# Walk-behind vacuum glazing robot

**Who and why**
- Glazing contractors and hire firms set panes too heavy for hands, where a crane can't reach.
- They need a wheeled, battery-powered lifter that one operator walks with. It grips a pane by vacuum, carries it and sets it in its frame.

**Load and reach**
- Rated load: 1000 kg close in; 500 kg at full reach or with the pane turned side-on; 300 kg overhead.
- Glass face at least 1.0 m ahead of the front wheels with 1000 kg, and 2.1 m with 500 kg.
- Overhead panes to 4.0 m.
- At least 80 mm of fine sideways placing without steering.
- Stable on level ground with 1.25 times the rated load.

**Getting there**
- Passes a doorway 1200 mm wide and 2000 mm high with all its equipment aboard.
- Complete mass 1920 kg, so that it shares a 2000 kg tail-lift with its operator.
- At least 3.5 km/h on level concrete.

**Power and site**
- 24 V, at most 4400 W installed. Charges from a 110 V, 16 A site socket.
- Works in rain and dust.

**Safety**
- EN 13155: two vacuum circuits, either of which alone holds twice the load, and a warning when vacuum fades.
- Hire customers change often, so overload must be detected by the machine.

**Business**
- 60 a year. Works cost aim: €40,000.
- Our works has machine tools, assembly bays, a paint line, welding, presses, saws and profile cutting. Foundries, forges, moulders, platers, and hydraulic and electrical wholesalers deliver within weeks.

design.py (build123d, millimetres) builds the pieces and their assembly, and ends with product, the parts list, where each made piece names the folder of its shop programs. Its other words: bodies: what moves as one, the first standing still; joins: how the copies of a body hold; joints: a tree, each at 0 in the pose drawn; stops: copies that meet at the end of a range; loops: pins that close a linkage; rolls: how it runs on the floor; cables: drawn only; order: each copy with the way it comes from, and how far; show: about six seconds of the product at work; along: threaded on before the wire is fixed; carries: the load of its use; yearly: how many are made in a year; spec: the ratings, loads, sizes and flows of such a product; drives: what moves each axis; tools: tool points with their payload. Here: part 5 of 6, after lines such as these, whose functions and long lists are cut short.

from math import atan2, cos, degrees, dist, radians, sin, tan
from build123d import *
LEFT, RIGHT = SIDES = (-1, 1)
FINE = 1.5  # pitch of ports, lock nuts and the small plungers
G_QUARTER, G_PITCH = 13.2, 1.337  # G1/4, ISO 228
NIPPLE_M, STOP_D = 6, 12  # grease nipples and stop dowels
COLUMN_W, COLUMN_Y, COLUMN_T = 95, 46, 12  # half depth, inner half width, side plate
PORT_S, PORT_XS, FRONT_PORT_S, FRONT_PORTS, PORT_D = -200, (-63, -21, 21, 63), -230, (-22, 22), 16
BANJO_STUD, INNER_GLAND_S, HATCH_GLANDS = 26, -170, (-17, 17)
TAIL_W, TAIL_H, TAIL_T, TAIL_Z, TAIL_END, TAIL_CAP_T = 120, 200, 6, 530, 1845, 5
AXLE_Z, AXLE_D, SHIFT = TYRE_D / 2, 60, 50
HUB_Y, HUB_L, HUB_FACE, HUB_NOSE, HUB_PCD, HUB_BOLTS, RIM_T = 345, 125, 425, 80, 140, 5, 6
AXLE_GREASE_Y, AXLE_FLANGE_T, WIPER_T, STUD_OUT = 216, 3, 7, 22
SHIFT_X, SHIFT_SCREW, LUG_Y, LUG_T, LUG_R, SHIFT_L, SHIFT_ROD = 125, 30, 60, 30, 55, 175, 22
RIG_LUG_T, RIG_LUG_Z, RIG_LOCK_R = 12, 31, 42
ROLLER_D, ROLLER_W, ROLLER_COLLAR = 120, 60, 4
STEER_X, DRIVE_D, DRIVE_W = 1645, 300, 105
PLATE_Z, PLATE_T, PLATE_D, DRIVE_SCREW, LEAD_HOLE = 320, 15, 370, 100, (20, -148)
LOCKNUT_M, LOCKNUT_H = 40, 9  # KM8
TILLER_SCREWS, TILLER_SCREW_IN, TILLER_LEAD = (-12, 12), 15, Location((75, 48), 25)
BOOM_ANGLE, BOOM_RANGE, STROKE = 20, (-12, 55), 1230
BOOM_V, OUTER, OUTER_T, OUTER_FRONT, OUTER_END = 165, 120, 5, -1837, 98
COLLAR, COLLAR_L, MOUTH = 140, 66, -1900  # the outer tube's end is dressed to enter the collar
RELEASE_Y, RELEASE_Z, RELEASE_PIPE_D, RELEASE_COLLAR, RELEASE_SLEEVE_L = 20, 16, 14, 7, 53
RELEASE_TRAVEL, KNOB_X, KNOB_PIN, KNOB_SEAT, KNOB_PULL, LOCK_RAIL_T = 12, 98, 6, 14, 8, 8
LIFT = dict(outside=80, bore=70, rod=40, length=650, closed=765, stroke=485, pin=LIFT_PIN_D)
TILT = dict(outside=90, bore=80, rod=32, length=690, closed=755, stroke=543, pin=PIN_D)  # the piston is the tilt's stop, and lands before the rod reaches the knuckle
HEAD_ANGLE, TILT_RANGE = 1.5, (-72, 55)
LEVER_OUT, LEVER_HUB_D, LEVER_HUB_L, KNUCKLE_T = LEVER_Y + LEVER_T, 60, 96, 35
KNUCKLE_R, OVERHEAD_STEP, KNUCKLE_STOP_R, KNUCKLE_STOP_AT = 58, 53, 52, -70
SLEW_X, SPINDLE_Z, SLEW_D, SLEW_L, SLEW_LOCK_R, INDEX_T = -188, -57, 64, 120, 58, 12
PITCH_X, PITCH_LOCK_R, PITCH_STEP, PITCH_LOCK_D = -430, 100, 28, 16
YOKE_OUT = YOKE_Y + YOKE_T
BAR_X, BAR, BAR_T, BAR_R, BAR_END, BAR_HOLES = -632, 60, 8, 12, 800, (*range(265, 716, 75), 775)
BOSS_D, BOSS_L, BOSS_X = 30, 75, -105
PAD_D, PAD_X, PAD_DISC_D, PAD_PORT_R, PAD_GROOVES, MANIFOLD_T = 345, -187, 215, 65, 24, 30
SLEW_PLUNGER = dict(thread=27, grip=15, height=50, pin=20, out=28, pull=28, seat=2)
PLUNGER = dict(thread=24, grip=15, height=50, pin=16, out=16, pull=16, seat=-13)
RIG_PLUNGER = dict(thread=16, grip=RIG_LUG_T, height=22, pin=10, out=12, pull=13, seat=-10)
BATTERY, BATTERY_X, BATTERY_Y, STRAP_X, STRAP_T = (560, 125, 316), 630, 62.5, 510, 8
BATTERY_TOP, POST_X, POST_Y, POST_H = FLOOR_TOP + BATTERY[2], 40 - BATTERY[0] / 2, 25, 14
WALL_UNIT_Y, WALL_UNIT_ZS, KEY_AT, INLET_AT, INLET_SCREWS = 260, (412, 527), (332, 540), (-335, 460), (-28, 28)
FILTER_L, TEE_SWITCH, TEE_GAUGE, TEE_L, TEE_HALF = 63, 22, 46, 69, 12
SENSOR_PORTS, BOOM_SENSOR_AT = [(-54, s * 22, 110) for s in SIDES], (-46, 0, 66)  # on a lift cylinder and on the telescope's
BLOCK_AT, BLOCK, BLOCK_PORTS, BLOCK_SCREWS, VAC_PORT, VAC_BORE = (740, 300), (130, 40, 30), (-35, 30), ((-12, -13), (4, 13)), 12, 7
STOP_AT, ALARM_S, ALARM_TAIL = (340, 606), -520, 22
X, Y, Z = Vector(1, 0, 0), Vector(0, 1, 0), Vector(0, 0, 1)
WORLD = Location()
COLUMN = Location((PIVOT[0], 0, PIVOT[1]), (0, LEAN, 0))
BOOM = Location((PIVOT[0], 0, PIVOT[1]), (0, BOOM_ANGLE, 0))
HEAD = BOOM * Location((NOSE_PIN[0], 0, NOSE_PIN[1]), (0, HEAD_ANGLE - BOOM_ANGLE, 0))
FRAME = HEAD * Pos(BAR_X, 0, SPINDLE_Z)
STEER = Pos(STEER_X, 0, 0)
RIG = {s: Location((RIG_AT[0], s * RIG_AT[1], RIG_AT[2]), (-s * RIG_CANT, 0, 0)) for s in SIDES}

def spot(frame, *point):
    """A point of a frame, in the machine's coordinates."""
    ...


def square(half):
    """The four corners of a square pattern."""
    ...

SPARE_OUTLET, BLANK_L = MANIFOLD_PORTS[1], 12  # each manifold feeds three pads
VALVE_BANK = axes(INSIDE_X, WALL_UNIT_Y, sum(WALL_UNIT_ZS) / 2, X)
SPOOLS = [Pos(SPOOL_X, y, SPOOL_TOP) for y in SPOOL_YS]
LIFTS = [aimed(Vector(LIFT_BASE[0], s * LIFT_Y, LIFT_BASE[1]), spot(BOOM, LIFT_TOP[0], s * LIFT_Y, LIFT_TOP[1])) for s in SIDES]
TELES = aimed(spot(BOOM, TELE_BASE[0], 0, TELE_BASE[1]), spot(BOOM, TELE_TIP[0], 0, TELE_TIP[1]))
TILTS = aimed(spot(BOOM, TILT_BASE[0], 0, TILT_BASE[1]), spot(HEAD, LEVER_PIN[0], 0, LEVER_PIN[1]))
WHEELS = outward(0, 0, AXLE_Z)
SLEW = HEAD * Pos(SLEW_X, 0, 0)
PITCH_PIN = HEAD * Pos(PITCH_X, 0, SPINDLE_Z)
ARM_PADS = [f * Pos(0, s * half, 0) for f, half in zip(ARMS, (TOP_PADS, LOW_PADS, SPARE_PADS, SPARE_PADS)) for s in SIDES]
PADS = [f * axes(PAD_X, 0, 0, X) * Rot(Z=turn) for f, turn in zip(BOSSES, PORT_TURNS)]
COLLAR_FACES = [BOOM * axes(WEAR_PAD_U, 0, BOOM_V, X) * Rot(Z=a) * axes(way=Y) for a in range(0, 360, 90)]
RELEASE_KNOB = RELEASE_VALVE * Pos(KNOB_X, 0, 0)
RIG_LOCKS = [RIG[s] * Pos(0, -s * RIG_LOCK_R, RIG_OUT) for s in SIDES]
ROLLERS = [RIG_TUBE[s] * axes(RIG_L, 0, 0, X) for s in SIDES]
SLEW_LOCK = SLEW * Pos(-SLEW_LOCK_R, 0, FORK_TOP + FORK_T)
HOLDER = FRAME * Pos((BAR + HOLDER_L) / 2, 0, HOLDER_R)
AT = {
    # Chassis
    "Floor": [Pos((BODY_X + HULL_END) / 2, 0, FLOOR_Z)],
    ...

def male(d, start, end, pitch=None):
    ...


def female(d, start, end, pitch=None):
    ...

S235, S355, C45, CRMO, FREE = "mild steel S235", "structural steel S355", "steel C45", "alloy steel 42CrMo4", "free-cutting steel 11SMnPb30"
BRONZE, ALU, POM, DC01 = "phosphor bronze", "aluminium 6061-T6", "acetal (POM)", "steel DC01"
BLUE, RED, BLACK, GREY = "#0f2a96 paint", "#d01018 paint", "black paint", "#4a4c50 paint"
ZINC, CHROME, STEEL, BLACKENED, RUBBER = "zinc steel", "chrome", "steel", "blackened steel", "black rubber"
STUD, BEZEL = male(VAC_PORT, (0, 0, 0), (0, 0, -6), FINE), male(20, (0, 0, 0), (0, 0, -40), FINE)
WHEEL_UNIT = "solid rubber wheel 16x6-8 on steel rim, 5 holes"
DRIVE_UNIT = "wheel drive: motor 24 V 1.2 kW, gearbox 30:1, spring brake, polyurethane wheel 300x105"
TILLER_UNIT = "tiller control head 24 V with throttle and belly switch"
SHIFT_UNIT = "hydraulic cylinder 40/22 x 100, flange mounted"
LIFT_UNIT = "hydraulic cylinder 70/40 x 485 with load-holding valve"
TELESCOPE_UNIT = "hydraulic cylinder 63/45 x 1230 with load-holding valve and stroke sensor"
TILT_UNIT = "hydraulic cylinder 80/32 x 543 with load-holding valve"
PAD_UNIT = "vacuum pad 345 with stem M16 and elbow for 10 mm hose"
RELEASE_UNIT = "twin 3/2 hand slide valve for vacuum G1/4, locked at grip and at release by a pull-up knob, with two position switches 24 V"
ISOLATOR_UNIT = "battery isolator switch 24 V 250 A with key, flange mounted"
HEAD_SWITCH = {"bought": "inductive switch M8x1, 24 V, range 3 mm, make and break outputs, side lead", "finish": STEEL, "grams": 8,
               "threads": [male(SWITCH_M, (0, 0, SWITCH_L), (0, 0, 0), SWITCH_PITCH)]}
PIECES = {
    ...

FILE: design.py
    "Shelf": {"folder": "shelf", "material": S235, "finish": BLUE},
    "Battery frame": {"folder": "battery_frame", "material": S235, "finish": BLUE},
    "Lift lug": {"folder": "lift_lug", "material": S355, "finish": BLUE},
    "Column side": {"folder": "column_side", "material": S355, "finish": BLUE},
    "Column front": {"folder": "column_front", "material": S355, "finish": BLUE},
    "Column back": {"folder": "column_back", "material": S355, "finish": BLUE},
    "Column hatch": {"folder": "column_hatch", "material": S235, "finish": BLUE},
    "Hatch screw": {"bought": "ISO7380 M6x16"},
    "Column screw": {"bought": "ISO7380 M5x6", "finish": ZINC},
    "Pivot boss": {"folder": "pivot_boss", "material": S355, "finish": BLUE},
    "Tail beam": {"folder": "tail_beam", "material": S355, "finish": BLUE},
    "Tail cap": {"folder": "tail_cap", "material": S235, "finish": BLUE},
    "Tow loop": {"folder": "tow_loop", "material": S235, "finish": BLUE},
    "Ballast rod": {"folder": "ballast_rod", "material": S355, "finish": BLUE},
    "Hull ballast": {"folder": "hull_ballast", "material": S235, "finish": BLUE},
    "Column ballast": {"folder": "column_ballast", "material": S235, "finish": BLUE},
    "Beam ballast": {"folder": "beam_ballast", "material": S235, "finish": BLUE},
    "Tail ballast": {"folder": "tail_ballast", "material": S235, "finish": BLUE},
    "Steering tube": {"folder": "steering_tube", "material": S355, "finish": BLUE},
    "Steering stop": {"folder": "steering_stop", "material": S355, "finish": BLUE},
    "Upper rig lug": {"folder": "upper_rig_lug", "material": S355, "finish": BLUE},
    "Lower rig lug": {"folder": "lower_rig_lug", "material": S355, "finish": BLUE},
    "Hood": {"folder": "hood", "material": S235, "finish": BLUE},
    "Nose strip": {"folder": "nose_strip", "material": S235, "finish": RED},
    "Strip screw": {"bought": "ISO7380 M8x20"},
    "Left mudguard": {"folder": "left_mudguard", "material": S235, "finish": RED},
    "Right mudguard": {"folder": "right_mudguard", "material": S235, "finish": RED},
    "Mudguard tab": {"folder": "mudguard_tab", "material": S235, "finish": RED},
    "Mudguard screw": {"bought": "ISO7380 M8x20"},
    "Deck lid": {"folder": "deck_lid", "material": S235, "finish": BLUE},
    "Step lid": {"folder": "step_lid", "material": S235, "finish": BLUE},
    "Lid screw": {"bought": "ISO7380 M6x12"},
    "Inner weight": {"folder": "inner_weight", "material": S235, "finish": RED},
    "Outer weight": {"folder": "outer_weight", "material": S235, "finish": RED},
    "Weight spacer": {"folder": "weight_spacer", "material": S235, "finish": BLACK},
    "Spacer screw": {"bought": "ISO4026 M8x10"},
    "Lynch pin": {"bought": "lynch pin 8 with spring ring clip", "finish": ZINC, "grams": 25},
    "Lynch ring": {"bought": "lynch pin 8 with spring ring clip", "finish": ZINC, "grams": 10},
    "Socket plate": {"folder": "socket_plate", "material": S235, "finish": BLUE},
    "Socket": {"folder": "socket", "material": S355, "finish": BLUE},
    "Socket liner": {"folder": "socket_liner", "material": S355, "finish": BLUE},
    "Socket floor": {"folder": "socket_floor", "material": S235, "finish": BLUE},
    "Socket screw": {"bought": "ISO4017 M10x16"},
    "Axle": {"folder": "axle", "material": CRMO, "finish": BLACKENED},
    "Axle housing": {"folder": "axle_housing", "material": S355, "finish": BLACK},
    "Axle bush": {"folder": "axle_bush", "material": BRONZE, "finish": BRONZE},
    "Axle wiper": {"bought": "wiper seal 60x70x7 NBR", "material": "rubber NBR", "finish": RUBBER, "grams": 20},
    "Grease nipple": {"bought": "grease nipple M6, DIN 71412 A", "finish": ZINC, "grams": 3, "threads": [male(NIPPLE_M, (0, 0, 0), (0, 0, -5.5))]},
    "Housing screw": {"bought": "ISO4762 M10x25"},
    "Shift lug": {"folder": "shift_lug", "material": S355, "finish": ZINC},
    "Lug dowel": {"bought": "ISO2338 12x100"},
    "Shift barrel": {"bought": SHIFT_UNIT, "finish": RED, "grams": 2200, "threads": [female(10, (x, y, 0), (x, y, 16)) for x, y in square(SHIFT_SCREW)]},
    "Shift rod": {"bought": SHIFT_UNIT, "finish": CHROME, "grams": 700, "threads": [male(16, (0, 0, 0), (0, 0, LUG_T + STUD_OUT))]},
    "Shift screw": {"bought": "ISO4762 M10x30"},
    "Shift nut": {"bought": "ISO7040 M16"},
    "Hub": {"folder": "hub", "material": C45, "finish": GREY},
    "Hub cone": {"bought": "taper roller bearing 32007", "finish": STEEL, "grams": 140},
    "Hub cup": {"bought": "taper roller bearing 32007", "finish": STEEL, "grams": 85},
    "Hub seal": {"bought": "shaft seal 45x62x8 NBR", "material": "rubber NBR", "finish": RUBBER, "grams": 20},
    "Hub washer": {"bought": "ISO7089 M24"},
    "Hub nut": {"bought": "ISO4035 M24x1.5"},
    "Hub cap": {"folder": "hub_cap", "material": ALU, "finish": "aluminium"},
    "Rim": {"bought": WHEEL_UNIT, "material": S235, "finish": "#9a9da0 paint", "grams": 5500},
    "Tyre": {"bought": WHEEL_UNIT, "material": "rubber NR", "finish": RUBBER, "grams": 14500},
    "Wheel bolt": {"bought": "ISO4017 M12x20"},
    "Rig head": {"folder": "rig_head", "material": S355, "finish": RED},
    "Rig tube": {"folder": "rig_tube", "material": S355, "finish": RED},
    "Rig cap": {"folder": "rig_cap", "material": S235, "finish": RED},
    "Roller stub": {"folder": "roller_stub", "material": S355, "finish": RED},
    "Roller": {"folder": "roller", "material": POM, "finish": "#ece8dc plastic"},
    "Rig stop": {"bought": "ISO2338 12x80"},
    "Rig plunger": {"bought": "spring index plunger M16x1.5, pin 10", "finish": ZINC, "grams": 60, "threads": [male(16, (0, 0, 0), (0, 0, -RIG_LUG_T), FINE)]},
    "Rig bolt": {"bought": "spring index plunger M16x1.5, pin 10", "finish": ZINC, "grams": 45},
    "Drive plate": {"folder": "drive_plate", "material": S355, "finish": RED},
    "Steering shaft": {"folder": "steering_shaft", "material": S355, "finish": STEEL},
    "Stop peg": {"folder": "stop_peg", "material": S355, "finish": RED},
    "Steering cone": {"bought": "taper roller bearing 32009", "finish": STEEL, "grams": 210},
    "Steering cup": {"bought": "taper roller bearing 32009", "finish": STEEL, "grams": 130},

    "Steering seal": {"bought": "shaft seal 55x75x8 NBR", "material": "rubber NBR", "finish": RUBBER, "grams": 30},
    "Seal sleeve": {"folder": "seal_sleeve", "material": C45, "finish": ZINC},
    "Locknut": {"bought": "lock nut KM8 M40x1.5", "finish": ZINC, "grams": 85, "threads": [female(LOCKNUT_M, (0, 0, 0), (0, 0, LOCKNUT_H), FINE)]},
    "Drive housing": {"bought": DRIVE_UNIT, "finish": "#8b8480 paint", "grams": 22000, "threads": [female(12, (x, y, PLATE_Z), (x, y, PLATE_Z - 16)) for x, y in square(DRIVE_SCREW)]},
    "Drive motor": {"bought": DRIVE_UNIT, "finish": "#8f8d88 paint", "grams": 11000},
    "Drive brake": {"bought": DRIVE_UNIT, "finish": "#7d6660 paint", "grams": 1800},
    "Drive wheel": {"bought": DRIVE_UNIT, "finish": "#6e3f3c plastic", "grams": 14000},
    "Drive screw": {"bought": "ISO4017 M12x30"},
    "Tiller hub": {"folder": "tiller_hub", "material": S355, "finish": BLUE},
    "Tiller side": {"folder": "tiller_side", "material": S235, "finish": BLUE},
    "Tiller top": {"folder": "tiller_top", "material": S235, "finish": BLUE},
    "Tiller belly": {"folder": "tiller_belly", "material": S235, "finish": RED},
    "Tiller dowel": {"bought": "ISO2338 10x50"},
    "Tiller hub screw": {"bought": "ISO4017 M8x16"},
    "Tiller head": {"bought": TILLER_UNIT, "finish": "#2c2e31 plastic", "grams": 1500, "threads": [female(6, (-TILLER_SCREW_IN, s * 20, z), (-TILLER_SCREW_IN, 0, z)) for s in SIDES for z in TILLER_SCREWS]},
    "Belly button": {"bought": TILLER_UNIT, "finish": "#b8202c plastic", "grams": 90},
    "Butterfly": {"bought": TILLER_UNIT, "finish": "#e8391c plastic", "grams": 40},
    "Tiller screw": {"bought": "ISO7380 M6x20"},
    "Sensor bracket": {"folder": "sensor_bracket", "material": S235, "finish": BLUE},
    "Bracket rib": {"folder": "bracket_rib", "material": S235, "finish": BLUE},
    "Sensor guard": {"folder": "sensor_guard", "material": S235, "finish": BLUE},
    "Bracket screw": {"bought": "ISO4762 M8x16"},
    "Angle sensor": {"bought": "steering angle sensor 5 V", "finish": "#23252b plastic", "grams": 160},
    "Sensor shaft": {"bought": "steering angle sensor 5 V", "finish": STEEL, "grams": 30},
    "Sensor set screw": {"bought": "ISO4026 M6x10"},
    "Sensor screw": {"bought": "ISO4762 M6x12"},
    "Outer tube": {"folder": "outer_tube", "material": S355, "finish": BLUE},
    "Collar": {"folder": "collar", "material": S355, "finish": BLUE},
    "Mouth ring": {"folder": "mouth_ring", "material": S355, "finish": BLUE},
    "Wear pad": {"folder": "wear_pad", "material": POM, "finish": "white plastic"},
    "Pad insert": {"bought": "INSERT M6x5"},
    "Pad shim": {"folder": "pad_shim", "material": DC01, "finish": ZINC},
    "Pad screw": {"bought": "ISO7380 M6x16"},
    "Boom web": {"folder": "boom_web", "material": S355, "finish": BLUE},
    "Boom doubler": {"folder": "boom_doubler", "material": S355, "finish": BLUE},
    "Lift ear": {"folder": "lift_ear", "material": S355, "finish": BLUE},
    "Boom cap": {"folder": "boom_cap", "material": S235, "finish": BLUE},
    "Cap screw": {"bought": "ISO7380 M5x8"},
    "Valve pad": {"folder": "valve_pad", "material": S355, "finish": BLUE},
    "Release valve": {"bought": RELEASE_UNIT, "finish": "aluminium", "grams": 1350},
    "Release slide": {"bought": RELEASE_UNIT, "finish": "#8f3a3a paint", "grams": 170},
    "Release knob": {"bought": RELEASE_UNIT, "finish": "black plastic", "grams": 25},
    "Valve screw": {"bought": "ISO4762 M6x45"},
    "Chain pad": {"folder": "chain_pad", "material": S235, "finish": BLUE},
    "Chain end": {"bought": "end bracket of energy chain 90 x 44", "finish": "black plastic", "grams": 60},
    "Chain screw": {"bought": "ISO4762 M6x10"},
    "Clamp base": {"folder": "clamp_base", "material": S235, "finish": BLUE},
    "Pipe clamp": {"bought": "twin pipe clamp clip DIN 3015-3, 12 mm", "finish": "aluminium", "grams": 60},
    "Clamp screw": {"bought": "ISO4762 M6x30"},
    "Oil pipe": {"folder": "oil_pipe", "material": S235, "finish": ZINC},
    "Vacuum pipe": {"folder": "vacuum_pipe", "material": S235, "finish": ZINC},
    "Pipe union": {"bought": "cutting ring union 12L, ISO 8434-1", "finish": ZINC, "grams": 80},
    "Inner tube": {"folder": "inner_tube", "material": S355, "finish": RED},
    "Inner end": {"folder": "inner_end", "material": S355, "finish": RED},
    "Slider core": {"folder": "slider_core", "material": S355, "finish": RED},
    "Slider": {"folder": "slider", "material": POM, "finish": "white plastic"},
    "Slider keeper": {"folder": "slider_keeper", "material": S235, "finish": ZINC},
    "Nose plate": {"folder": "nose_plate", "material": S355, "finish": RED},
    "Cheek": {"folder": "cheek", "material": S355, "finish": RED},
    "Cheek tie": {"folder": "cheek_tie", "material": S235, "finish": RED},
    "Hose couplings": {"bought": "twin vacuum coupling block G1/4, open flow", "finish": "aluminium", "grams": 400},
    "Hose fork": {"bought": "push-in Y connector for 10 mm vacuum hose, open flow", "finish": "black plastic", "grams": 20},
    "Coupling screw": {"bought": "ISO4762 M6x35"},
    "Lift barrel": {"bought": LIFT_UNIT, "finish": RED, "grams": 9500, "threads": [female(VAC_PORT, at, Vector(at) - Y * s * 9, FINE) for at, s in zip(SENSOR_PORTS, SIDES)]},
    "Lift rod": {"bought": LIFT_UNIT, "finish": CHROME, "grams": 7200},
    "Lift eye": {"bought": LIFT_UNIT, "finish": RED, "grams": 1200},
    "Pressure sensor": {"bought": "pressure sensor 250 bar, 24 V, 4 to 20 mA, M12x1.5", "finish": STEEL, "grams": 70, "threads": [STUD]},
    "Telescope barrel": {"bought": TELESCOPE_UNIT, "finish": RED, "grams": 16000, "threads": [female(VAC_PORT, BOOM_SENSOR_AT, Vector(BOOM_SENSOR_AT) + X * 9, FINE)]},
    "Telescope rod": {"bought": TELESCOPE_UNIT, "finish": CHROME, "grams": 17500},
    "Telescope eye": {"bought": TELESCOPE_UNIT, "finish": RED, "grams": 1400},
    "Boom sensor": {"bought": "stroke and inclination sensor head 24 V, CAN, M12x1.5", "finish": "black plastic", "grams": 120, "threads": [STUD]},
    "Tilt barrel": {"bought": TILT_UNIT, "finish": RED, "grams": 11800},
    "Tilt rod": {"bought": TILT_UNIT, "finish": CHROME, "grams": 5100},
    "Tilt eye": {"bought": TILT_UNIT, "finish": RED, "grams": 700},
    "Long pin": {"folder": "long_pin", "material": CRMO, "finish": ZINC},
    "Rig pin": {"folder": "rig_pin", "material": CRMO, "finish": ZINC},
    "Short pin": {"folder": "short_pin", "material": CRMO, "finish": ZINC},
    "Lift base pin": {"folder": "lift_base_pin", "material": CRMO, "finish": ZINC},
    "Pitch pin": {"folder": "pitch_pin", "material": CRMO, "finish": ZINC},
    "Pin washer": {"folder": "pin_washer", "material": FREE, "finish": ZINC},
    "Pin screw": {"bought": "ISO10642 M8x20"},
    "Lift top pin": {"folder": "lift_top_pin", "material": CRMO, "finish": ZINC},
    "Lift pin screw": {"bought": "ISO10642 M10x110"},
    "Pivot pin": {"folder": "pivot_pin", "material": S355, "finish": ZINC},
    "Pivot flag": {"folder": "pivot_flag", "material": S235, "finish": ZINC},
    "Flag screw": {"bought": "ISO4762 M8x20"},
    "Pivot bush": {"folder": "pivot_bush", "material": BRONZE, "finish": BRONZE},
    "Nose pin": {"folder": "nose_pin", "material": CRMO, "finish": ZINC},
    "Pivot washer": {"folder": "pivot_washer", "material": FREE, "finish": ZINC},
    "Nose keeper": {"folder": "nose_keeper", "material": S235, "finish": ZINC},
    "Pivot screw": {"bought": "ISO10642 M12x30"},
    "Lever": {"folder": "lever", "material": S355, "finish": ZINC},
    "Lever hub": {"folder": "lever_hub", "material": C45, "finish": STEEL},
    "Nose bush": {"folder": "nose_bush", "material": BRONZE, "finish": BRONZE},
    "Knuckle": {"folder": "knuckle", "material": S355, "finish": ZINC},
    "Knuckle stop": {"bought": "ISO2338 16x70"},
    "Head pin": {"bought": "ball detent pin 30x76 with pull ring, alloy steel", "finish": ZINC, "grams": 530},
    "Head hole switch": HEAD_SWITCH,
    "Slew switch": HEAD_SWITCH,
    "Switch nut": {"bought": "ISO4035 M8x1"},
    "Slew barrel": {"folder": "slew_barrel", "material": S355, "finish": ZINC},
    "Slew index": {"folder": "slew_index", "material": S355, "finish": ZINC},
    "Slew bush": {"folder": "slew_bush", "material": BRONZE, "finish": BRONZE},
    "Fork top": {"folder": "fork_top", "material": S355, "finish": ZINC},
    "Slew stop": {"bought": "ISO2338 16x30"},
    "Fork bottom": {"folder": "fork_bottom", "material": S355, "finish": ZINC},
    "Fork side": {"folder": "fork_side", "material": S355, "finish": ZINC},
    "Fork tie": {"folder": "fork_tie", "material": S355, "finish": ZINC},
    "Slew pin": {"folder": "slew_pin", "material": CRMO, "finish": ZINC},
    "Slew washer": {"bought": "ISO7089 M24"},
    "Slew nut": {"bought": "ISO4035 M24x1.5"},
    "Slew plunger": {"bought": "spring index plunger M27x2, hardened pin 20, with lever", "finish": ZINC, "grams": 220, "threads": [male(SLEW_PLUNGER["thread"], (0, 0, 0), (0, 0, -SLEW_PLUNGER["grip"]))]},
    "Slew bolt": {"bought": "spring index plunger M27x2, hardened pin 20, with lever", "finish": ZINC, "grams": 340},
    "Yoke cheek": {"folder": "yoke_cheek", "material": S355, "finish": ZINC},
    "Pitch stop": {"bought": "ISO2338 16x30"},
    "Yoke web": {"folder": "yoke_web", "material": S355, "finish": ZINC},
    "Notched disc": {"folder": "notched_disc", "material": S355, "finish": ZINC},
    "Spindle": {"folder": "spindle", "material": S355, "finish": ZINC},
    "Pitch lock": {"bought": "ball lock pin 16x132", "finish": STEEL, "grams": 300},
    "Thrust washer": {"folder": "thrust_washer", "material": C45, "finish": ZINC},
    "Bar hub": {"folder": "bar_hub", "material": S355, "finish": ZINC},
    "Spindle bush": {"folder": "spindle_bush", "material": BRONZE, "finish": BRONZE},
    "Bar disc": {"folder": "bar_disc", "material": S355, "finish": ZINC},
    "Bar rib": {"folder": "bar_rib", "material": S355, "finish": ZINC},
    "Half bar": {"folder": "half_bar", "material": S355, "finish": ZINC},
    "Bar strap": {"folder": "bar_strap", "material": S355, "finish": ZINC},
    "Plunger holder": {"folder": "plunger_holder", "material": S355, "finish": ZINC},
    "Rotation plunger": {"bought": "spring index plunger M24x2, pin 16, with knob", "finish": ZINC, "grams": 200, "threads": [male(PLUNGER["thread"], (0, 0, 0), (0, 0, -PLUNGER["grip"]))]},
    "Rotation bolt": {"bought": "spring index plunger M24x2, pin 16, with knob", "finish": BLACKENED, "grams": 190},
    "Bar sleeve": {"folder": "bar_sleeve", "material": S355, "finish": ZINC},
    "Clamp boss": {"folder": "clamp_boss", "material": S235, "finish": ZINC},
    "Clamp lever": {"bought": "clamping lever screw M10x25", "finish": "black plastic", "grams": 110, "threads": [male(10, (0, 0, 0), (0, 0, 25))]},
    "Cross arm": {"folder": "cross_arm", "material": S355, "finish": ZINC},
    "Long arm": {"folder": "long_arm", "material": S355, "finish": ZINC},
    "Pad sleeve": {"folder": "pad_sleeve", "material": S355, "finish": ZINC},
    "Pad boss": {"folder": "pad_boss", "material": S235, "finish": ZINC},
    "Peg screw": {"bought": "ISO4017 M10x25"},
    "Pad rubber": {"bought": PAD_UNIT, "material": "rubber EPDM", "finish": "#4d535b plastic", "grams": 1500},
    "Pad disc": {"bought": PAD_UNIT, "material": ALU, "finish": "aluminium", "grams": 1900, "threads": [male(16, (0, 0, BOSS_X - PAD_X + BOSS_L - 6), (0, 0, BOSS_X - PAD_X + BOSS_L + STUD_OUT))]},
    "Pad nut": {"bought": "ISO7040 M16"},
    "Hose manifold": {"bought": "twin vacuum manifold G1/4, open flow, with three hose tails and two self-closing couplings for an extension", "finish": "#4f86b8 paint", "grams": 550,
                      "threads": [female(G_QUARTER, (*SPARE_OUTLET, MANIFOLD_T), (*SPARE_OUTLET, MANIFOLD_T - BLANK_L - 3), G_PITCH)]},
    "Outlet blank": {"bought": "blanking screw G1/4 with seal, DIN 908", "finish": "brass", "grams": 15, "threads": [male(G_QUARTER, (0, 0, 0), (0, 0, -BLANK_L), G_PITCH)]},
    "Manifold bolt": {"bought": "ISO4017 M10x55"},
    "Extension pin": {"bought": "ball lock pin 10x60", "finish": STEEL, "grams": 70},
    "Extension stem": {"folder": "extension_stem", "material": S355, "finish": ZINC},
    "Extension spigot": {"folder": "extension_spigot", "material": S355, "finish": ZINC},
    "Spigot sleeve": {"folder": "spigot_sleeve", "material": S355, "finish": ZINC},
    "Handle": {"folder": "handle", "material": S235, "finish": ZINC},
    "Power pack": {"bought": "hydraulic power pack 24 V 3 kW, 8 l/min, 200 bar, 8 l tank, with start relay", "finish": "black paint", "grams": 26000},
    "Pack screw": {"bought": "ISO4762 M8x16"},
    "Valve bank": {"bought": "proportional valve bank, 4 sections with reliefs, lever sockets and spool switches, 24 V 30 W", "finish": BLACKENED, "grams": 7500,
                   "threads": [*[female(8, (0, z - sum(WALL_UNIT_ZS) / 2, 0), (0, z - sum(WALL_UNIT_ZS) / 2, 12)) for z in WALL_UNIT_ZS],
                               *[female(6, *[spot(VALVE_BANK.inverse() * f, 0, 0, z) for z in (0, -12)]) for f in SPOOLS]]},
    "Hand lever": {"bought": "screw-in hand lever M6 for a valve spool", "finish": BLACKENED, "grams": 20, "threads": [male(6, (0, 0, 9), (0, 0, 0))]},
    "Valve driver": {"bought": "safety controller 24 V with 8 proportional valve outputs and load moment limiter", "finish": "aluminium", "grams": 700, "threads": [female(8, (0, z - sum(WALL_UNIT_ZS) / 2, 0), (0, z - sum(WALL_UNIT_ZS) / 2, 12)) for z in WALL_UNIT_ZS]},
    "Wall screw": {"bought": "ISO7380 M8x20"},
    "Banjo": {"bought": "banjo bulkhead fitting M16x1.5, with a 24 degree cone for the hose nut", "finish": ZINC, "grams": 130, "threads": [male(PORT_D, (0, 0, 0), (0, 0, -BANJO_STUD), FINE)]},
    "Port cap": {"bought": "flanged blanking screw M16x1.5 for a spare bulkhead port", "finish": ZINC, "grams": 50, "threads": [male(PORT_D, (0, 0, 0), (0, 0, 2 - COLUMN_T), FINE)]},
    "Blanking plug": {"bought": "blanking screw plug M16x1.5, DIN 908", "finish": ZINC, "grams": 25, "threads": [male(PORT_D, (0, 0, 0), (0, 0, 2 - COLUMN_T), FINE)]},
    "Tank shell": {"folder": "tank_shell", "material": S235, "finish": BLACK},
    "Tank head": {"folder": "tank_head", "material": S235, "finish": BLACK},
    "Tank end": {"folder": "tank_end", "material": S235, "finish": BLACK},
    "Tank foot": {"folder": "tank_foot", "material": S235, "finish": BLACK},
    "Tank screw": {"bought": "ISO4762 M8x16"},
    "Vacuum pump": {"bought": "two-stage diaphragm vacuum pump 24 V 40 W, 35 l/min, to 0.9 bar", "finish": "aluminium", "grams": 1900},
    "Pump screw": {"bought": "ISO4762 M6x12"},
    "Vacuum block": {"folder": "vacuum_block", "material": ALU, "finish": "aluminium"},
    "Block screw": {"bought": "ISO4762 M5x35"},
    "Hose nipple": {"bought": "hose nipple M12x1.5", "finish": "brass", "grams": 22, "threads": [STUD]},
    "Check valve": {"bought": "vacuum non-return valve M12x1.5", "finish": "brass", "grams": 90, "threads": [STUD]},
    "Vacuum switch": {"bought": "vacuum switch, on under 0.78 bar and off at 0.82, 24 V 5 A", "finish": "black plastic", "grams": 110, "threads": [STUD]},
    "Vacuum elbow": {"bought": "vacuum elbow M12x1.5, male and female", "finish": "brass", "grams": 110, "threads": [STUD, female(VAC_PORT, (18, 0, 30), (9, 0, 30), FINE)]},
    "Vacuum filter": {"bought": "vacuum line filter M12x1.5", "finish": "white plastic", "grams": 45, "threads": [STUD, female(VAC_PORT, (0, 0, FILTER_L), (0, 0, FILTER_L - 9), FINE)]},
    "Pad tee": {"bought": "vacuum tee M12x1.5 with hose tails 10 and 6", "finish": "brass", "grams": 150, "threads": [STUD, female(VAC_PORT, (0, TEE_HALF, TEE_SWITCH), (0, TEE_HALF - 7, TEE_SWITCH), FINE)]},
    "Pad switch": {"bought": "vacuum switch, closed beyond 0.75 bar, 24 V 1 A", "finish": "black plastic", "grams": 50, "threads": [STUD]},
    "Battery": {"bought": "lead-acid AGM battery 12 V 200 Ah, front terminals M8", "finish": "dark grey plastic", "grams": 60000,
                "threads": [female(8, (POST_X, s * POST_Y, BATTERY[2] + POST_H), (POST_X, s * POST_Y, BATTERY[2] + POST_H - 12)) for s in SIDES]},
    "Battery fuse": {"bought": "terminal fuse 24 V 250 A, stud M8", "finish": "black plastic", "grams": 60, "threads": [male(8, (0, 0, 0), (0, 0, -10))]},
    "Battery strap": {"folder": "battery_strap", "material": S235, "finish": ZINC},
    "Strap screw": {"bought": "ISO4762 M6x16"},
    "Tray": {"folder": "tray", "material": S235, "finish": ZINC},
    "Tray screw": {"bought": "ISO4762 M6x16"},
    "Traction controller": {"bought": "traction controller 24 V 200 A", "finish": "aluminium", "grams": 1500},
    "Main contactor": {"bought": "main contactor 24 V 250 A", "finish": "black plastic", "grams": 650},
    "Fuse block": {"bought": "fuse block 24 V with negative bus: 40 A, 20 A, 10 A", "finish": "black plastic", "grams": 300},
    "Unit screw": {"bought": "ISO4762 M6x12"},
    "Relay board": {"folder": "relay_board", "material": "FR4", "finish": "green plastic"},
    "Standoff": {"bought": "STANDOFF M3x12"},
    "Board screw": {"bought": "ISO4762 M3x8"},
    "Receiver": {"bought": "radio remote receiver 24 V with stop relay", "finish": "#e8913f plastic", "grams": 600},
    "Receiver screw": {"bought": "ISO4762 M6x12"},
    "Back wall trim": {"bought": "clip-on edge trim for 10 mm plate, cut to length", "material": "rubber EPDM", "finish": RUBBER},
    "Bulkhead trim": {"bought": "clip-on edge trim for 10 mm plate, cut to length", "material": "rubber EPDM", "finish": RUBBER},
    "Shelf trim": {"bought": "clip-on edge trim for 8 mm plate, cut to length", "material": "rubber EPDM", "finish": RUBBER},
    "Column trim": {"bought": "clip-on edge trim for 10 mm plate, cut to length", "material": "rubber EPDM", "finish": RUBBER},
    "Plate trim": {"bought": "clip-on edge trim for 15 mm plate, cut to length", "material": "rubber EPDM", "finish": RUBBER},
    "Tiller trim": {"bought": "clip-on edge trim for 5 mm plate, cut to length", "material": "rubber EPDM", "finish": RUBBER},
    "Gland": {"bought": "cable gland M16x1.5", "finish": "black plastic", "grams": 12, "threads": [male(PORT_D, (0, 0, 0), (0, 0, 2 - COLUMN_T), FINE)]},
    "Stop button": {"bought": "emergency stop switch 24 V 10 A", "finish": "#d81e1e plastic", "grams": 70, "threads": [BEZEL]},
    "Alarm": {"bought": "alarm lamp with buzzer 24 V 2 W, mute input and its own back-up cell", "finish": "#3a1414 plastic", "grams": 80, "threads": [male(20, (0, 0, 0), (0, 0, -ALARM_TAIL), FINE)]},
    "Key switch": {"bought": "key switch 24 V 10 A: off, radio, levers", "finish": CHROME, "grams": 90, "threads": [BEZEL]},
    "Panel nut": {"bought": "ISO4035 M20x1.5"},
    "Battery isolator": {"bought": ISOLATOR_UNIT, "finish": "black plastic", "grams": 280},
    "Isolator key": {"bought": ISOLATOR_UNIT, "finish": "#b01818 plastic", "grams": 20},
    "Isolator screw": {"bought": "ISO7380 M6x16"},
    "Display": {"bought": "battery and vacuum gauge panel 24 V 2 W", "finish": "black plastic", "grams": 350},
    "Display screw": {"bought": "ISO7380 M6x16"},
    "Display nut": {"bought": "ISO7040 M6"},
    "Charging inlet": {"bought": "battery connector 24 V 50 A", "finish": "light grey plastic", "grams": 70},
    "Inlet screw": {"bought": "ISO7380 M6x12"},
    "Charger": {"bought": "battery charger 24 V 30 A, 110 V input", "finish": "#1687c9 paint", "grams": 19000},
    "Mains plug": {"bought": "site plug IEC 60309 16 A, 110 V", "finish": "#e3bd1c plastic", "grams": 140},
    "Handset": {"bought": "radio remote handset with its own cell, 8 proportional keys and stop button", "finish": "#23252b plastic", "grams": 350},
}


def every(*pieces):
    """The names of copies: "Piece" gives all of them, ("Piece", 1, 3) those numbers."""
    return [f"{p}-{k + 1}" for p in pieces if isinstance(p, str) for k in range(len(AT[p]))] + [f"{p[0]}-{k}" for p in pieces if not isinstance(p, str) for k in p[1:]]


def place_of(copy):
    name, _, number = copy.rpartition("-")
    return AT[name][int(number) - 1]


def xyz(vector):
    return [round(v, 4) for v in vector]


def heading(frame, way):
    return xyz(spot(frame, *way) - frame.position)


OUT = "odd copies from the left, even ones from the right"


def put(*pieces, way=Z, travel=120, frame=None):
    """One step for each copy. way: where it comes from, in frame or else in the copy's own axes."""
    def toward(copy):
        return xyz(Y * (-1) ** int(copy.rpartition("-")[2])) if way is OUT else heading(frame or place_of(copy), way)
    return [{"put": [copy], "from": toward(copy), "travel": travel} for piece in pieces for copy in every(piece)]


def unit(*pieces, way=Z, travel=300, frame=WORLD):
    """The parts of one bought unit, in one step."""
    return [{"put": every(*pieces), "from": heading(frame, way), "travel": travel}]


def group(name, steps, way=Z, travel=300, frame=WORLD):
    return [{"group": name, "steps": steps}, {"put": ["@" + name], "from": heading(frame, way), "travel": travel}]


def moved(copies, *moves):
    return [{"put": copies, "path": [list(m) for m in moves]}]


def joined(kind, first, *others):
    return [[first, copy, kind] for copy in every(*others)]


def paired(kind, firsts, seconds):
    return [[a, b, kind] for a, b in zip(every(firsts), every(seconds))]


def keepers(*numbers):
    return [("Pin washer", *numbers), ("Pin screw", *numbers)]


def pads(*numbers):
    return [(name, *numbers) for name in ("Pad sleeve", "Pad boss", "Pad rubber", "Pad disc", "Pad nut")]


def joint(name, kind, on, moves, frame, way, span=None, **more):
    return {"name": name, "type": kind, "on": on, "moves": moves, "at": xyz(frame.position), "axis": heading(frame, way), **({"range": list(span)} if span else {}), **more}


def travel_of(size, frames):
    """How far a cylinder can shorten and lengthen from the pose as drawn."""
    slack = size["closed"] - dist(frames[0].position, frames[1].position)
    return round(slack, 2), round(slack + size["stroke"], 2)


def end_stops(name, span, *between):
    return [{"joint": name, "at": end, "between": list(between)} for end in span]


HANDS, BAR_ENDS = (("left", 1, LEFT), ("right", 2, RIGHT)), (("upper inner", 1), ("lower inner", 2), ("upper outer", 3), ("lower outer", 4))
BODIES = {
    "frame": [],
    "axle": every("Axle", "Shift lug", "Lug dowel", "Shift rod", "Shift nut", "Hub cone", "Hub washer", "Hub nut"),
    **{f"{hand} wheel": every(*[(p, k) for p in ("Hub", "Hub seal", "Hub cap", "Rim", "Tyre")], ("Hub cup", 2 * k - 1, 2 * k),
                              ("Wheel bolt", *range(HUB_BOLTS * (k - 1) + 1, HUB_BOLTS * k + 1))) for hand, k, _ in HANDS},
    **{f"{hand} outrigger": every(*[(p, k) for p in ("Rig head", "Rig tube", "Rig cap", "Roller stub")], *keepers(18 + k)) for hand, k, _ in HANDS},
    **{f"{hand} roller": every(("Roller", k)) for hand, k, _ in HANDS},
    **{f"{hand} outrigger bolt": every(("Rig bolt", k)) for hand, k, _ in HANDS},
    "steering": every("Drive plate", "Steering shaft", "Stop peg", "Steering cone", "Seal sleeve", ("Locknut", 1, 2), "Drive housing", "Drive motor", "Drive brake", "Drive screw",
                      "Tiller hub", "Tiller side", "Tiller top", "Tiller belly", "Tiller dowel", "Tiller head", "Belly button", "Butterfly", "Tiller screw", "Sensor shaft", "Sensor set screw",
                      "Tiller hub screw", "Plate trim", "Tiller trim"),
    "drive wheel": every("Drive wheel"),
    "boom": every("Outer tube", "Collar", "Mouth ring", "Wear pad", "Pad insert", "Pad shim", "Pad screw", "Boom web", "Boom doubler", "Lift ear", "Boom cap", "Cap screw", "Valve pad", "Release valve", "Valve screw",
                  "Chain pad", ("Chain end", 1), ("Chain screw", 1, 2), "Clamp base", ("Pipe clamp", *range(1, 6)), ("Clamp screw", *range(1, 6)), "Oil pipe", "Vacuum pipe",
                  "Pipe union", ("Long pin", 1), *keepers(1, 2), "Lift top pin", "Lift pin screw", "Pivot pin", "Pivot flag", "Flag screw",
                  ("Pivot washer", 1), ("Pivot screw", 1)),
    "release slide": every("Release slide"),
    "release knob": every("Release knob"),
    "inner boom": every("Inner tube", "Inner end", "Slider core", "Slider", "Slider keeper", "Nose plate", "Cheek", "Cheek tie", ("Chain end", 2), ("Chain screw", 3, 4), ("Pipe clamp", 6),
                        ("Clamp screw", 6), "Hose couplings", "Coupling screw", ("Long pin", 2, 3), *keepers(3, 4, 5, 6), "Nose pin",
                        "Nose keeper", ("Pivot washer", 2), ("Pivot screw", 2, 3, 4)),
    **{f"{hand} lift barrel": every(("Lift barrel", k), ("Pressure sensor", 2 * k - 1, 2 * k)) for hand, k, _ in HANDS},
    **{f"{hand} lift rod": every(("Lift rod", k), ("Lift eye", k)) for hand, k, _ in HANDS},
    "telescope barrel": every("Telescope barrel", "Boom sensor"),
    "telescope rod": every("Telescope rod", "Telescope eye"),
    "tilt barrel": every("Tilt barrel"),
    "tilt rod": every("Tilt rod", "Tilt eye"),
    "lever": every("Lever", "Lever hub", "Nose bush", "Head hole switch", ("Switch nut", 1), "Short pin", *keepers(11, 12)),
    "head pin": every("Head pin"),
    "knuckle": every("Knuckle", "Knuckle stop", "Slew barrel", "Slew index", "Slew bush", "Slew switch", ("Switch nut", 2), ("Grease nipple", 4, 5)),
    "fork": every("Fork top", "Fork bottom", "Fork side", "Fork tie", "Slew pin", "Slew washer", "Slew nut", "Slew plunger", "Slew stop"),
    "slew bolt": every("Slew bolt"),
    "yoke": every("Yoke cheek", "Yoke web", "Notched disc", "Spindle", "Thrust washer", ("Locknut", 3, 4), "Pitch pin", "Pitch stop", "Hose fork", *keepers(17, 18)),
    "pitch lock": every("Pitch lock"),
    "pad frame": every("Bar hub", "Bar disc", "Bar rib", "Half bar", "Bar strap", "Plunger holder", "Rotation plunger", "Spindle bush", ("Bar sleeve", 1, 2, 5, 6),
                       ("Clamp boss", *range(1, 7), *range(9, 15)), "Clamp lever", "Cross arm", *pads(1, 2, 3, 4, 9, 10), ("Peg screw", *range(3, 9)), "Hose manifold", "Manifold bolt",
                       "Outlet blank", ("Grease nipple", 6)),
    **{f"{end} extension pin": every(("Extension pin", k)) for end, k in BAR_ENDS},
    "rotation bolt": every("Rotation bolt"),
}

# Against the boom the head goes from 90 degrees down to 90 up. The cylinder sweeps 127 of them, and the head pin, moved to the knuckle's second hole, sets
# that sweep 53 higher. With the pin in the first hole, tilt and lift together take a pane from face down to face up.
# To move the head pin, the bar is rested on a trestle and the tilt cylinder eased until the pin is slack; the cylinder then turns the levers to the other hole,
# where the knuckle's stop lines it up. The second hole is for overhead work, at 300 kg.
LIFT_TRAVEL, TILT_TRAVEL = travel_of(LIFT, LIFTS[0]), travel_of(TILT, TILTS)
JOINTS = [
    joint("side shift", "slide", "frame", "axle", Pos(0, 0, AXLE_Z), Y, (-SHIFT, SHIFT)),
    *[joint(f"{hand} wheel", "hinge", "axle", f"{hand} wheel", Pos(0, s * HUB_FACE, AXLE_Z), Y) for hand, _, s in HANDS],
    joint("steering", "hinge", "frame", "steering", STEER * Pos(0, 0, TAIL_Z), Z, (-90, 90)),
    joint("travel", "hinge", "steering", "drive wheel", STEER * Pos(0, 0, DRIVE_D / 2), Y),
    *[joint(f"{hand} outrigger bolt", "slide", "frame", f"{hand} outrigger bolt", RIG_LOCKS[k - 1], Z, (0, RIG_PLUNGER["pull"]), holds_by="hand") for hand, k, _ in HANDS],
    *[joint(f"{hand} outrigger", "hinge", "frame", f"{hand} outrigger", RIG[s], Z * s, (0, 90), after={f"{hand} outrigger bolt": RIG_PLUNGER["pull"]},
            holds_by=[f"Rig bolt-{k}", f"Rig head-{k}"]) for hand, k, s in HANDS],
    *[joint(f"{hand} roller", "hinge", f"{hand} outrigger", f"{hand} roller", ROLLERS[k - 1] * Pos(0, 0, ROLLER_W / 2), Z) for hand, k, _ in HANDS],
    joint("lift", "hinge", "frame", "boom", BOOM, Y, [a - BOOM_ANGLE for a in BOOM_RANGE]),
    *[joint(f"{hand} lift swing", "hinge", "frame", f"{hand} lift barrel", LIFTS[k - 1][0], Y, (-12, 15)) for hand, k, _ in HANDS],
    *[joint(f"{hand} lift stroke", "slide", f"{hand} lift barrel", f"{hand} lift rod", LIFTS[k - 1][0], Z, LIFT_TRAVEL) for hand, k, _ in HANDS],
    joint("telescope", "slide", "boom", "inner boom", BOOM * Pos(MOUTH, 0, BOOM_V), -X, (0, STROKE)),
    joint("telescope swing", "hinge", "boom", "telescope barrel", TELES[0], Y, (-0.5, 0.5)),
    joint("telescope stroke", "slide", "telescope barrel", "telescope rod", TELES[0], Z, (0, STROKE)),
    joint("tilt", "hinge", "inner boom", "lever", HEAD, Y, TILT_RANGE),
    joint("tilt swing", "hinge", "inner boom", "tilt barrel", TILTS[0], Y, (-15, 3)),
    joint("tilt stroke", "slide", "tilt barrel", "tilt rod", TILTS[0], Z, TILT_TRAVEL),
    joint("head pin", "slide", "lever", "head pin", AT["Head pin"][0], Z, (0, 2 * LEVER_OUT + 12), comes_out=True),
    joint("overhead", "hinge", "lever", "knuckle", HEAD, Y, (0, OVERHEAD_STEP), after={"head pin": 2 * LEVER_OUT + 12, "tilt": TILT_RANGE[1]}, holds_by=["Head pin-1", "Knuckle-1"]),
    joint("slew bolt", "slide", "fork", "slew bolt", SLEW_LOCK, Z, (0, SLEW_PLUNGER["pull"]), holds_by="hand"),
    joint("slew", "hinge", "knuckle", "fork", SLEW * Pos(0, 0, SPINDLE_Z), Z, (-90, 90), after={"slew bolt": SLEW_PLUNGER["pull"]}, holds_by=["Slew bolt-1", "Slew index-1"]),
    joint("pitch lock", "slide", "yoke", "pitch lock", AT["Pitch lock"][0], Z, (0, 2 * YOKE_OUT + 15), comes_out=True),
    joint("pitch", "hinge", "fork", "yoke", PITCH_PIN, Y, (-PITCH_STEP, PITCH_STEP), after={"pitch lock": 2 * YOKE_OUT + 15}, holds_by=["Pitch lock-1", "Fork side-1"]),
    joint("rotation bolt", "slide", "pad frame", "rotation bolt", HOLDER, Z, (0, PLUNGER["pull"]), holds_by="hand"),
    joint("rotation", "hinge", "yoke", "pad frame", FRAME, X, (-180, 180), after={"rotation bolt": PLUNGER["pull"]}, holds_by=["Rotation bolt-1", "Notched disc-1"]),
    *[joint(f"{end} extension pin", "slide", "pad frame", f"{end} extension pin", AT["Extension pin"][k - 1], Z, (0, BAR + 12), comes_out=True) for end, k in BAR_ENDS],
    joint("release", "slide", "boom", "release slide", RELEASE_KNOB * Pos(0, 0, RELEASE_Z), X, (0, RELEASE_TRAVEL), after={"release knob": KNOB_PULL}, holds_by=["Release knob-1", "Release valve-1"]),
    joint("release knob", "slide", "release slide", "release knob", RELEASE_KNOB * Pos(0, 0, KNOB_SEAT), Z, (0, KNOB_PULL), holds_by="hand"),
]
STOPS = [
    *end_stops("side shift", (-SHIFT, SHIFT), "Shift rod-1", "Shift barrel-1"),
    *end_stops("steering", (-90, 90), "Stop peg-1", "Steering stop-1"),
    *end_stops("telescope", (0, STROKE), "Telescope rod-1", "Telescope barrel-1"),
    *[stop for hand, k, _ in HANDS for stop in end_stops(f"{hand} outrigger", (0, 90), f"Rig head-{k}", f"Rig stop-{k}")],
    *[stop for hand, k, _ in HANDS for stop in end_stops(f"{hand} outrigger bolt", (0, RIG_PLUNGER["pull"]), f"Rig bolt-{k}", f"Rig plunger-{k}")],
    *end_stops("overhead", (0, OVERHEAD_STEP), "Knuckle stop-1", "Lever-1"),
    *end_stops("slew", (-90, 90), "Slew stop-1", "Slew index-1"),
    *end_stops("pitch", (-PITCH_STEP, PITCH_STEP), "Pitch stop-1", "Fork side-1"),
    *end_stops("slew bolt", (0, SLEW_PLUNGER["pull"]), "Slew bolt-1", "Slew plunger-1"),
    *end_stops("rotation bolt", (0, PLUNGER["pull"]), "Rotation bolt-1", "Rotation plunger-1"),
    *end_stops("release", (0, RELEASE_TRAVEL), "Release slide-1", "Release valve-1"),
    *end_stops("release knob", (0, KNOB_PULL), "Release knob-1", "Release slide-1"),
]

# Welds are MIG fillets, but for the nose plate's, the knuckle's and the rig heads', which go right through, and the slider core's, which is bevelled and dressed flush.
# The knuckle is welded to the barrel from both sides in turn, its root ground back to sound metal, and crack-tested before the index plate goes on: 108 MPa at 1000 kg.
# The rig lugs have 8 fillets; with 8.6 kN on a roller each lug takes 73 kN, which is 72 MPa in its two seams on the keel.
# Bush seats and pin holes are sized after welding, before the coat. Floor, back wall and lift lugs are a weldment of their own, whose four pin holes
# are reamed in line while its sides are still open.
# Screws are set with threadlocker, except those of lids and sleeves; nuts have a nylon insert or a second nut.
JOINS = [
    *joined("weld", "Floor-1", "Keel", "Bulkhead", "Left front wall", "Right front wall", "Hull side", "Hull end", "Battery frame", "Lift lug", "Column side", "Hull ballast", "Column ballast"),
    *joined("weld", "Back wall-1", "Keel", "Lift lug", "Column side", "Side wall", "Pocket floor"),
    *[j for k in (1, 2) for j in joined("weld", f"Keel-{k}", "Bulkhead", "Nose floor", "Nose bar", "Shelf", ("Pocket floor", k), ("Tab", 8 + k),
                                            ("Upper rig lug", k), ("Lower rig lug", k))],
    *[j for k in (1, 2) for j in joined("weld", f"Side wall-{k}", "Step wall", ("Pocket floor", k), ("Tab", *range(k, 9, 2)))],
    *[j for wall, k in (("Left front wall-1", 1), ("Right front wall-1", 2)) for j in joined("weld", wall, *[(p, k) for p in ("Keel", "Side wall", "Hull side", "Upper rig lug", "Lower rig lug")])],
    *[j for k in (1, 2) for j in joined("weld", f"Column side-{k}", "Column front", "Column back", "Pivot boss", ("Ballast rod", 1), ("Hull top", k))],
    *paired("weld", "Hull side", "Hull top"), ["Step wall-1", "Lid ledge-1", "weld"],
    *joined("weld", "Tail beam-1", "Column back", "Tail cap", "Steering tube", ("Ballast rod", 2), "Beam ballast", "Tail ballast"),
    ["Tail cap-1", "Tow loop-1", "weld"], ["Steering tube-1", "Steering stop-1", "weld"],
    ["Left mudguard-1", "Mudguard tab-1", "weld"], ["Right mudguard-1", "Mudguard tab-2", "weld"],
    *paired("weld", "Socket plate", "Socket"), *paired("weld", "Socket floor", "Socket liner"), *paired("weld", "Socket", "Socket floor"),
    *paired("weld", "Rig head", "Rig tube"), *paired("weld", "Rig tube", "Rig cap"), *paired("weld", "Rig cap", "Roller stub"),
    *joined("weld", "Drive plate-1", "Steering shaft", "Stop peg"),
    *[j for k in (1, 2) for j in joined("weld", f"Tiller side-{k}", "Tiller hub", "Tiller top", "Tiller belly")],
    *joined("weld", "Sensor bracket-1", "Bracket rib", "Sensor guard"),
    *joined("weld", "Outer tube-1", "Collar", "Boom web", "Lift ear", "Valve pad", "Chain pad", "Clamp base"), ["Collar-1", "Mouth ring-1", "weld"],
    *paired("weld", "Boom web", "Boom doubler"), *paired("weld", "Boom web", "Lift ear"), ["Pivot pin-1", "Pivot flag-1", "weld"],
    *joined("weld", "Inner tube-1", "Inner end", "Nose plate"), ["Inner end-1", "Slider core-1", "weld"], *joined("weld", "Nose plate-1", "Cheek"), *joined("weld", "Cheek tie-1", "Cheek"),
    *joined("weld", "Slew barrel-1", "Knuckle", "Slew index"), ["Knuckle-1", "Slew index-1", "weld"],
    *joined("weld", "Fork top-1", "Fork side"), *joined("weld", "Fork bottom-1", "Fork side"), *joined("weld", "Fork tie-1", "Fork side"),
    *joined("weld", "Notched disc-1", "Yoke cheek", "Spindle"), *joined("weld", "Yoke web-1", "Yoke cheek", "Spindle"),
    *joined("weld", "Bar disc-1", "Bar hub", "Bar rib", "Half bar"), *paired("weld", "Bar rib", "Half bar"), ["Half bar-1", "Plunger holder-1", "weld"],
    *joined("weld", "Bar strap-1", "Bar hub", "Bar rib", "Half bar"), *joined("weld", "Bar hub-1", "Bar rib"),
    *paired("weld", ("Bar sleeve", 1, 2), "Cross arm"), *paired("weld", ("Bar sleeve", 3, 4), "Long arm"), *paired("weld", ("Bar sleeve", 5, 6), ("Pad sleeve", 9, 10)),
    *paired("weld", ("Bar sleeve", 1, 2, 5, 6, *range(1, 7)), "Clamp boss"), *paired("weld", "Pad sleeve", ("Clamp boss", *range(11, 19))), *paired("weld", "Pad sleeve", "Pad boss"),
    *paired("weld", "Spigot sleeve", "Extension spigot"), *paired("weld", "Extension stem", "Spigot sleeve"), *paired("weld", "Extension stem", "Handle"),
    *[j for part in ("Tank head", "Tank end", "Tank foot") for j in paired("weld", "Tank shell", part)],
    *paired("press", "Axle housing", "Axle bush"), *paired("press", "Axle housing", "Axle wiper"), *joined("press", "Pivot boss-1", "Pivot bush"), *joined("press", "Bar hub-1", "Spindle bush"),
    *paired("press", ("Wear pad", 1, 1, 2, 2, 3, 3, 4, 4), "Pad insert"),
    *joined("press", "Lever hub-1", "Nose bush", "Lever"), ["Knuckle-1", "Knuckle stop-1", "press"], *joined("press", "Slew barrel-1", "Slew bush"),
    *paired("press", ("Hub", 1, 1, 2, 2), "Hub cup"), *paired("press", "Hub", "Hub seal"), *paired("press", "Hub", "Hub cap"),
    *joined("press", "Steering tube-1", "Steering cup", "Steering seal"), ["Steering shaft-1", "Tiller dowel-1", "press"],
    ["Axle-1", "Lug dowel-1", "press"], *paired("press", "Lower rig lug", "Rig stop"), *joined("press", "Tray-1", "Standoff"),
    ["Fork top-1", "Slew stop-1", "press"], *paired("press", "Yoke cheek", "Pitch stop"),
    *paired("clamp", ("Ballast rod", 1, 1, 2, 2), "Lynch ring"), *paired("linked", "Lynch pin", "Lynch ring"),
    *[j for k in (1, 2, 3) for j in joined("clamp", f"Pipe clamp-{k}", "Oil pipe")], *[j for k in (4, 5) for j in joined("clamp", f"Pipe clamp-{k}", "Vacuum pipe")],

    # A union's nut drives a cutting ring into the pipe, and can be undone
    *paired("crimp", ("Oil pipe", 1, 1, 2, 2), ("Pipe union", 1, 2, 3, 4)), *paired("crimp", ("Vacuum pipe", 1, 1, 2, 2), ("Pipe union", 5, 6, 7, 8)),
    *paired("rests", "Extension spigot", "Socket floor"), ["Charger-1", "Deck lid-1", "rests"], ["Mains plug-1", "Deck lid-1", "rests"], ["Handset-1", "Deck lid-1", "rests"],
]


def pinned(pin_copy, ends, way=-Z, travel=200):
    return put(pin_copy, way=way, travel=travel) + put(*keepers(*ends), travel=40)


def pad_on(k):
    return [*unit(("Pad rubber", k), ("Pad disc", k), way=-Z, travel=140, frame=PADS[k - 1]), *put(("Pad nut", k), travel=25)]


def pad_carriers(*numbers):
    """Each carrier slides onto its arm from the near end, is pegged, and takes its pad."""
    return [step for k in numbers for step in (
        *group(f"pad carrier {k}", put(("Pad sleeve", k), ("Clamp boss", 10 + k)) + put(("Pad boss", k), frame=ARM_PADS[k - 1]), Y * (-1) ** k, 260, ARM_PADS[k - 1]),
        *put(("Peg screw", 4 + k), travel=30), *pad_on(k))]


def wear_pad_in(k):
    """A wear pad takes its inserts, goes in through the mouth behind its shim, is lifted against the collar and screwed on."""
    way_in = heading(COLLAR_FACES[k - 1], (0, 0, -25)), heading(BOOM, (-100, 0, 0))
    return [{"group": f"wear pad {k}", "steps": put(("Wear pad", k), ("Pad insert", 2 * k - 1, 2 * k), travel=20)},
            *moved(every(("Pad shim", k)), *way_in), *moved([f"@wear pad {k}"], *way_in), *put(("Pad screw", 2 * k - 1, 2 * k), travel=30)]


CHASSIS = [
    *put("Floor"), *put("Back wall", way=Y), *put("Lift lug", way=-X, frame=WORLD, travel=300), *put("Battery frame"), *put("Column ballast", way=X),
    *group("column", [*put(("Column side", 1)), *put("Column front", "Column back", way=Y, frame=WORLD), *put(("Column side", 2), way=Y, frame=WORLD),
                      *put("Pivot boss", travel=140), *put(("Ballast rod", 1), travel=500), *group("tail", put("Tail beam") + put("Beam ballast", way=-X, travel=180), X, 120),
                      *put("Steering tube", travel=300), *put("Steering stop", way=-X), *put(("Ballast rod", 2), travel=500), *put("Tail ballast", way=X, travel=180),
                      *put("Tail cap"), *put("Tow loop", way=Y)], Z, 400, COLUMN),
    *put("Hull ballast", way=OUT, travel=200),
    *put("Keel", way=OUT), *put("Bulkhead", way=Y, travel=500), *put("Shelf", "Nose floor", way=-X, travel=550), *put("Nose bar", way=-Z),
    *put(("Tab", 9, 10)), *put("Left front wall", "Right front wall", way=Y, travel=500), *put("Hull side", way=OUT, travel=200), *put("Hull end"),
    *put("Hull top", way=OUT, travel=260), *put("Pocket floor", way=OUT, travel=220), *put("Side wall", way=OUT), *put("Step wall", way=Y), *put("Lid ledge", way=-Z), *put(("Tab", *range(1, 9))),
    *put("Lower rig lug", "Upper rig lug", way=-X),
]
RUNNING_GEAR = [
    *put("Pivot bush", way=-Z, travel=60),
    *[s for k in (1, 2) for s in group(f"axle guide {k}", put(("Axle housing", k)) + put(("Axle bush", k), way=-Z) + put(("Axle wiper", k)), Z, 80, WHEELS[k - 1])], *put("Housing screw", ("Grease nipple", 1, 2, 3, 7), travel=30),
    *moved(every("Shift barrel", "Shift rod"), (0, 20, 0), (0, 0, 15), (-400, 0, 0)), *put("Shift screw", travel=50),
    *moved(every("Shift lug"), (0, 56, 0), (0, 0, 20), (-400, 0, 0)), *put("Shift nut", travel=25), *put("Axle", travel=950), *put("Lug dowel", travel=180),
    *[s for k in (1, 2) for s in (*group(f"hub {k}", [*put(("Hub", k)), *unit(("Hub cone", 2 * k - 1), ("Hub cup", 2 * k - 1), way=-Z, travel=50, frame=WHEELS[k - 1]),
                                                      *put(("Hub seal", k), way=-Z)], Z, 140, WHEELS[k - 1]),
                                  *unit(("Hub cone", 2 * k), ("Hub cup", 2 * k), travel=70, frame=WHEELS[k - 1]))],
    *put("Hub washer", "Hub nut", "Hub cap", travel=50),
    *[s for k, hand in ((1, LEFT), (2, RIGHT)) for s in (
        *group(f"outrigger {k}", [*put(("Rig head", k)), *put(("Rig tube", k), way=X), *put(("Rig cap", k), ("Roller stub", k), ("Roller", k), *keepers(18 + k))], Y * hand, 200, RIG[hand]),
        *pinned(("Rig pin", k), (5 + 2 * k, 6 + 2 * k), travel=100), *put(("Rig stop", k), travel=90), *unit(("Rig plunger", k), ("Rig bolt", k), travel=60, frame=RIG[hand]))],
    *[s for k, guard in ((1, "Left mudguard"), (2, "Right mudguard")) for s in group(guard.lower(), put(guard) + put(("Mudguard tab", k), way=-Z, frame=WORLD), Z, 250)],
    *put("Mudguard screw", travel=30),
    *[s for k in (1, 2) for s in unit(("Rim", k), ("Tyre", k), travel=200, frame=WHEELS[k - 1])], *put("Wheel bolt", travel=60),
    *unit(("Steering cone", 1), ("Steering cup", 1), way=-Z, travel=60), *put(("Steering seal", 1), way=-Z, travel=30),
    *group("drive", [*put("Drive plate", "Steering shaft", "Stop peg"), *unit("Drive housing", "Drive motor", "Drive brake", "Drive wheel", way=-Z), *put("Drive screw", travel=40)], -Z, 500),
    *unit(("Steering cone", 2), ("Steering cup", 2), travel=180), *put("Seal sleeve", travel=170), *put(("Steering seal", 2), way=-Z, travel=170), *put(("Locknut", 1, 2), travel=160),
    *group("tiller", [*put("Tiller hub"), *put(("Tiller side", 1)), *put("Tiller top", "Tiller belly", way=Y), *put(("Tiller side", 2), way=-Z),
                      *unit("Tiller head", "Belly button", "Butterfly", way=X, travel=60), *put("Tiller screw", travel=30)], Z, 140),
    *put("Tiller dowel", travel=70), *put("Tiller hub screw", travel=20),
    *group("sensor bracket", put("Sensor bracket") + put("Sensor guard", "Bracket rib", way=OUT), Y, 200),
    *[s for copy in every("Bracket screw") for s in moved([copy], xyz(Vector(heading(COLUMN, X)) * 20), (80, 0, 120))],
    *unit("Angle sensor", "Sensor shaft", travel=60), *put("Sensor screw", "Sensor set screw", travel=130),
]
EQUIPMENT = [
    *put("Back wall trim", way=-Z, travel=30), *put("Bulkhead trim", "Shelf trim", "Column trim", "Plate trim", "Tiller trim", travel=20),
    *put("Power pack", travel=320), *put("Pack screw", travel=30),
    *put("Key switch", "Charging inlet", "Inlet screw", travel=60), *put(("Panel nut", 2), travel=40),
    *[s for k in (1, 2) for s in group(f"tank {k}", [*put(("Tank shell", k)), *put(("Tank head", k), way=-Z), *put(("Tank end", k)), *put(("Tank foot", k), way=-Z)], Z, 400)],
    *put("Tank screw", ("Hose nipple", 1, 2), travel=30),
    *put("Valve bank", "Valve driver", way=Y, travel=220), *put("Wall screw", travel=30),
    *[s for k, hand in ((2, LEFT), (4, RIGHT)) for s in moved(every(("Vacuum pump", k)), (0, -40 * hand, 0), (0, 0, 450))], *put(("Vacuum pump", 1, 3), travel=450), *put("Pump screw", travel=30),
    *put("Battery", travel=550), *put("Battery strap", travel=220), *put("Strap screw", "Battery fuse", travel=30),
    *group("control tray", [*put("Tray"), *put("Standoff", way=-Z, travel=20), *put("Relay board", "Board screw", "Traction controller", "Main contactor", "Fuse block", "Unit screw", travel=40),
                            *put("Vacuum block", "Block screw", ("Hose nipple", 3, 4), "Check valve", "Vacuum switch", "Vacuum elbow", "Vacuum filter", "Pad tee", "Pad switch", travel=60)], Z, 220),
    *put("Tray screw", travel=30), *put("Banjo", "Port cap", "Blanking plug", "Column screw", "Receiver", "Receiver screw", "Alarm", travel=40),
    *put("Column hatch", way=X), *put("Hatch screw", "Gland", travel=20),
    *[s for k in (1, 2) for s in (*unit(("Lift barrel", k), ("Lift rod", k), ("Lift eye", k), frame=LIFTS[k - 1][0]), *pinned(("Lift base pin", k), (11 + 2 * k, 12 + 2 * k), Z, 90))],
    *[s for copy in every("Pressure sensor") for s in moved([copy], heading(place_of(copy), (0, 0, 10)), heading(LIFTS[0][0], (0, 0, 700)))],
]
BOOM_STEPS = [
    *group("boom", [
        *put("Outer tube"), *put("Collar", "Mouth ring", way=-Z), *put("Boom web", "Boom doubler", "Lift ear", way=OUT), *put("Valve pad", "Chain pad", "Clamp base"),
        *put(("Pipe clamp", *range(1, 6)), ("Clamp screw", *range(1, 6)), travel=50), *put("Oil pipe", "Vacuum pipe", way=-Z, travel=1800), *put("Pipe union", travel=30),
        *[s for k in range(1, 5) for s in wear_pad_in(k)], *put(("Chain end", 1), ("Chain screw", 1, 2), travel=50),
        *group("inner boom", [*put("Inner tube"), *group("inner end", put("Inner end", "Slider core"), X, 60, BOOM), *put("Nose plate"), *put(("Cheek", 1)), *put("Cheek tie", way=Y), *put(("Cheek", 2), way=-Z),
                              *put(("Chain end", 2), ("Chain screw", 3, 4), ("Pipe clamp", 6), ("Clamp screw", 6), "Hose couplings", "Coupling screw", travel=50)], -X, 1950, BOOM),
        *put("Slider", travel=160), *put("Slider keeper", ("Pivot screw", 3), travel=60), *put("Boom cap", way=X), *put("Cap screw", travel=70),
        *unit("Release valve", "Release slide", "Release knob", travel=70, frame=BOOM), *put("Valve screw", travel=70),
        *unit("Telescope barrel", "Telescope rod", "Telescope eye", way=-Z, frame=BOOM), *pinned(("Long pin", 1), (1, 2)), *pinned(("Long pin", 2), (3, 4)), *put("Boom sensor")], Z, 400, BOOM),
    *group("pivot pin", put("Pivot pin") + put("Pivot flag"), -Y, 200), *put("Flag screw", ("Pivot washer", 1), ("Pivot screw", 1), travel=40),
    *put("Lift top pin", "Lift pin screw"),
]
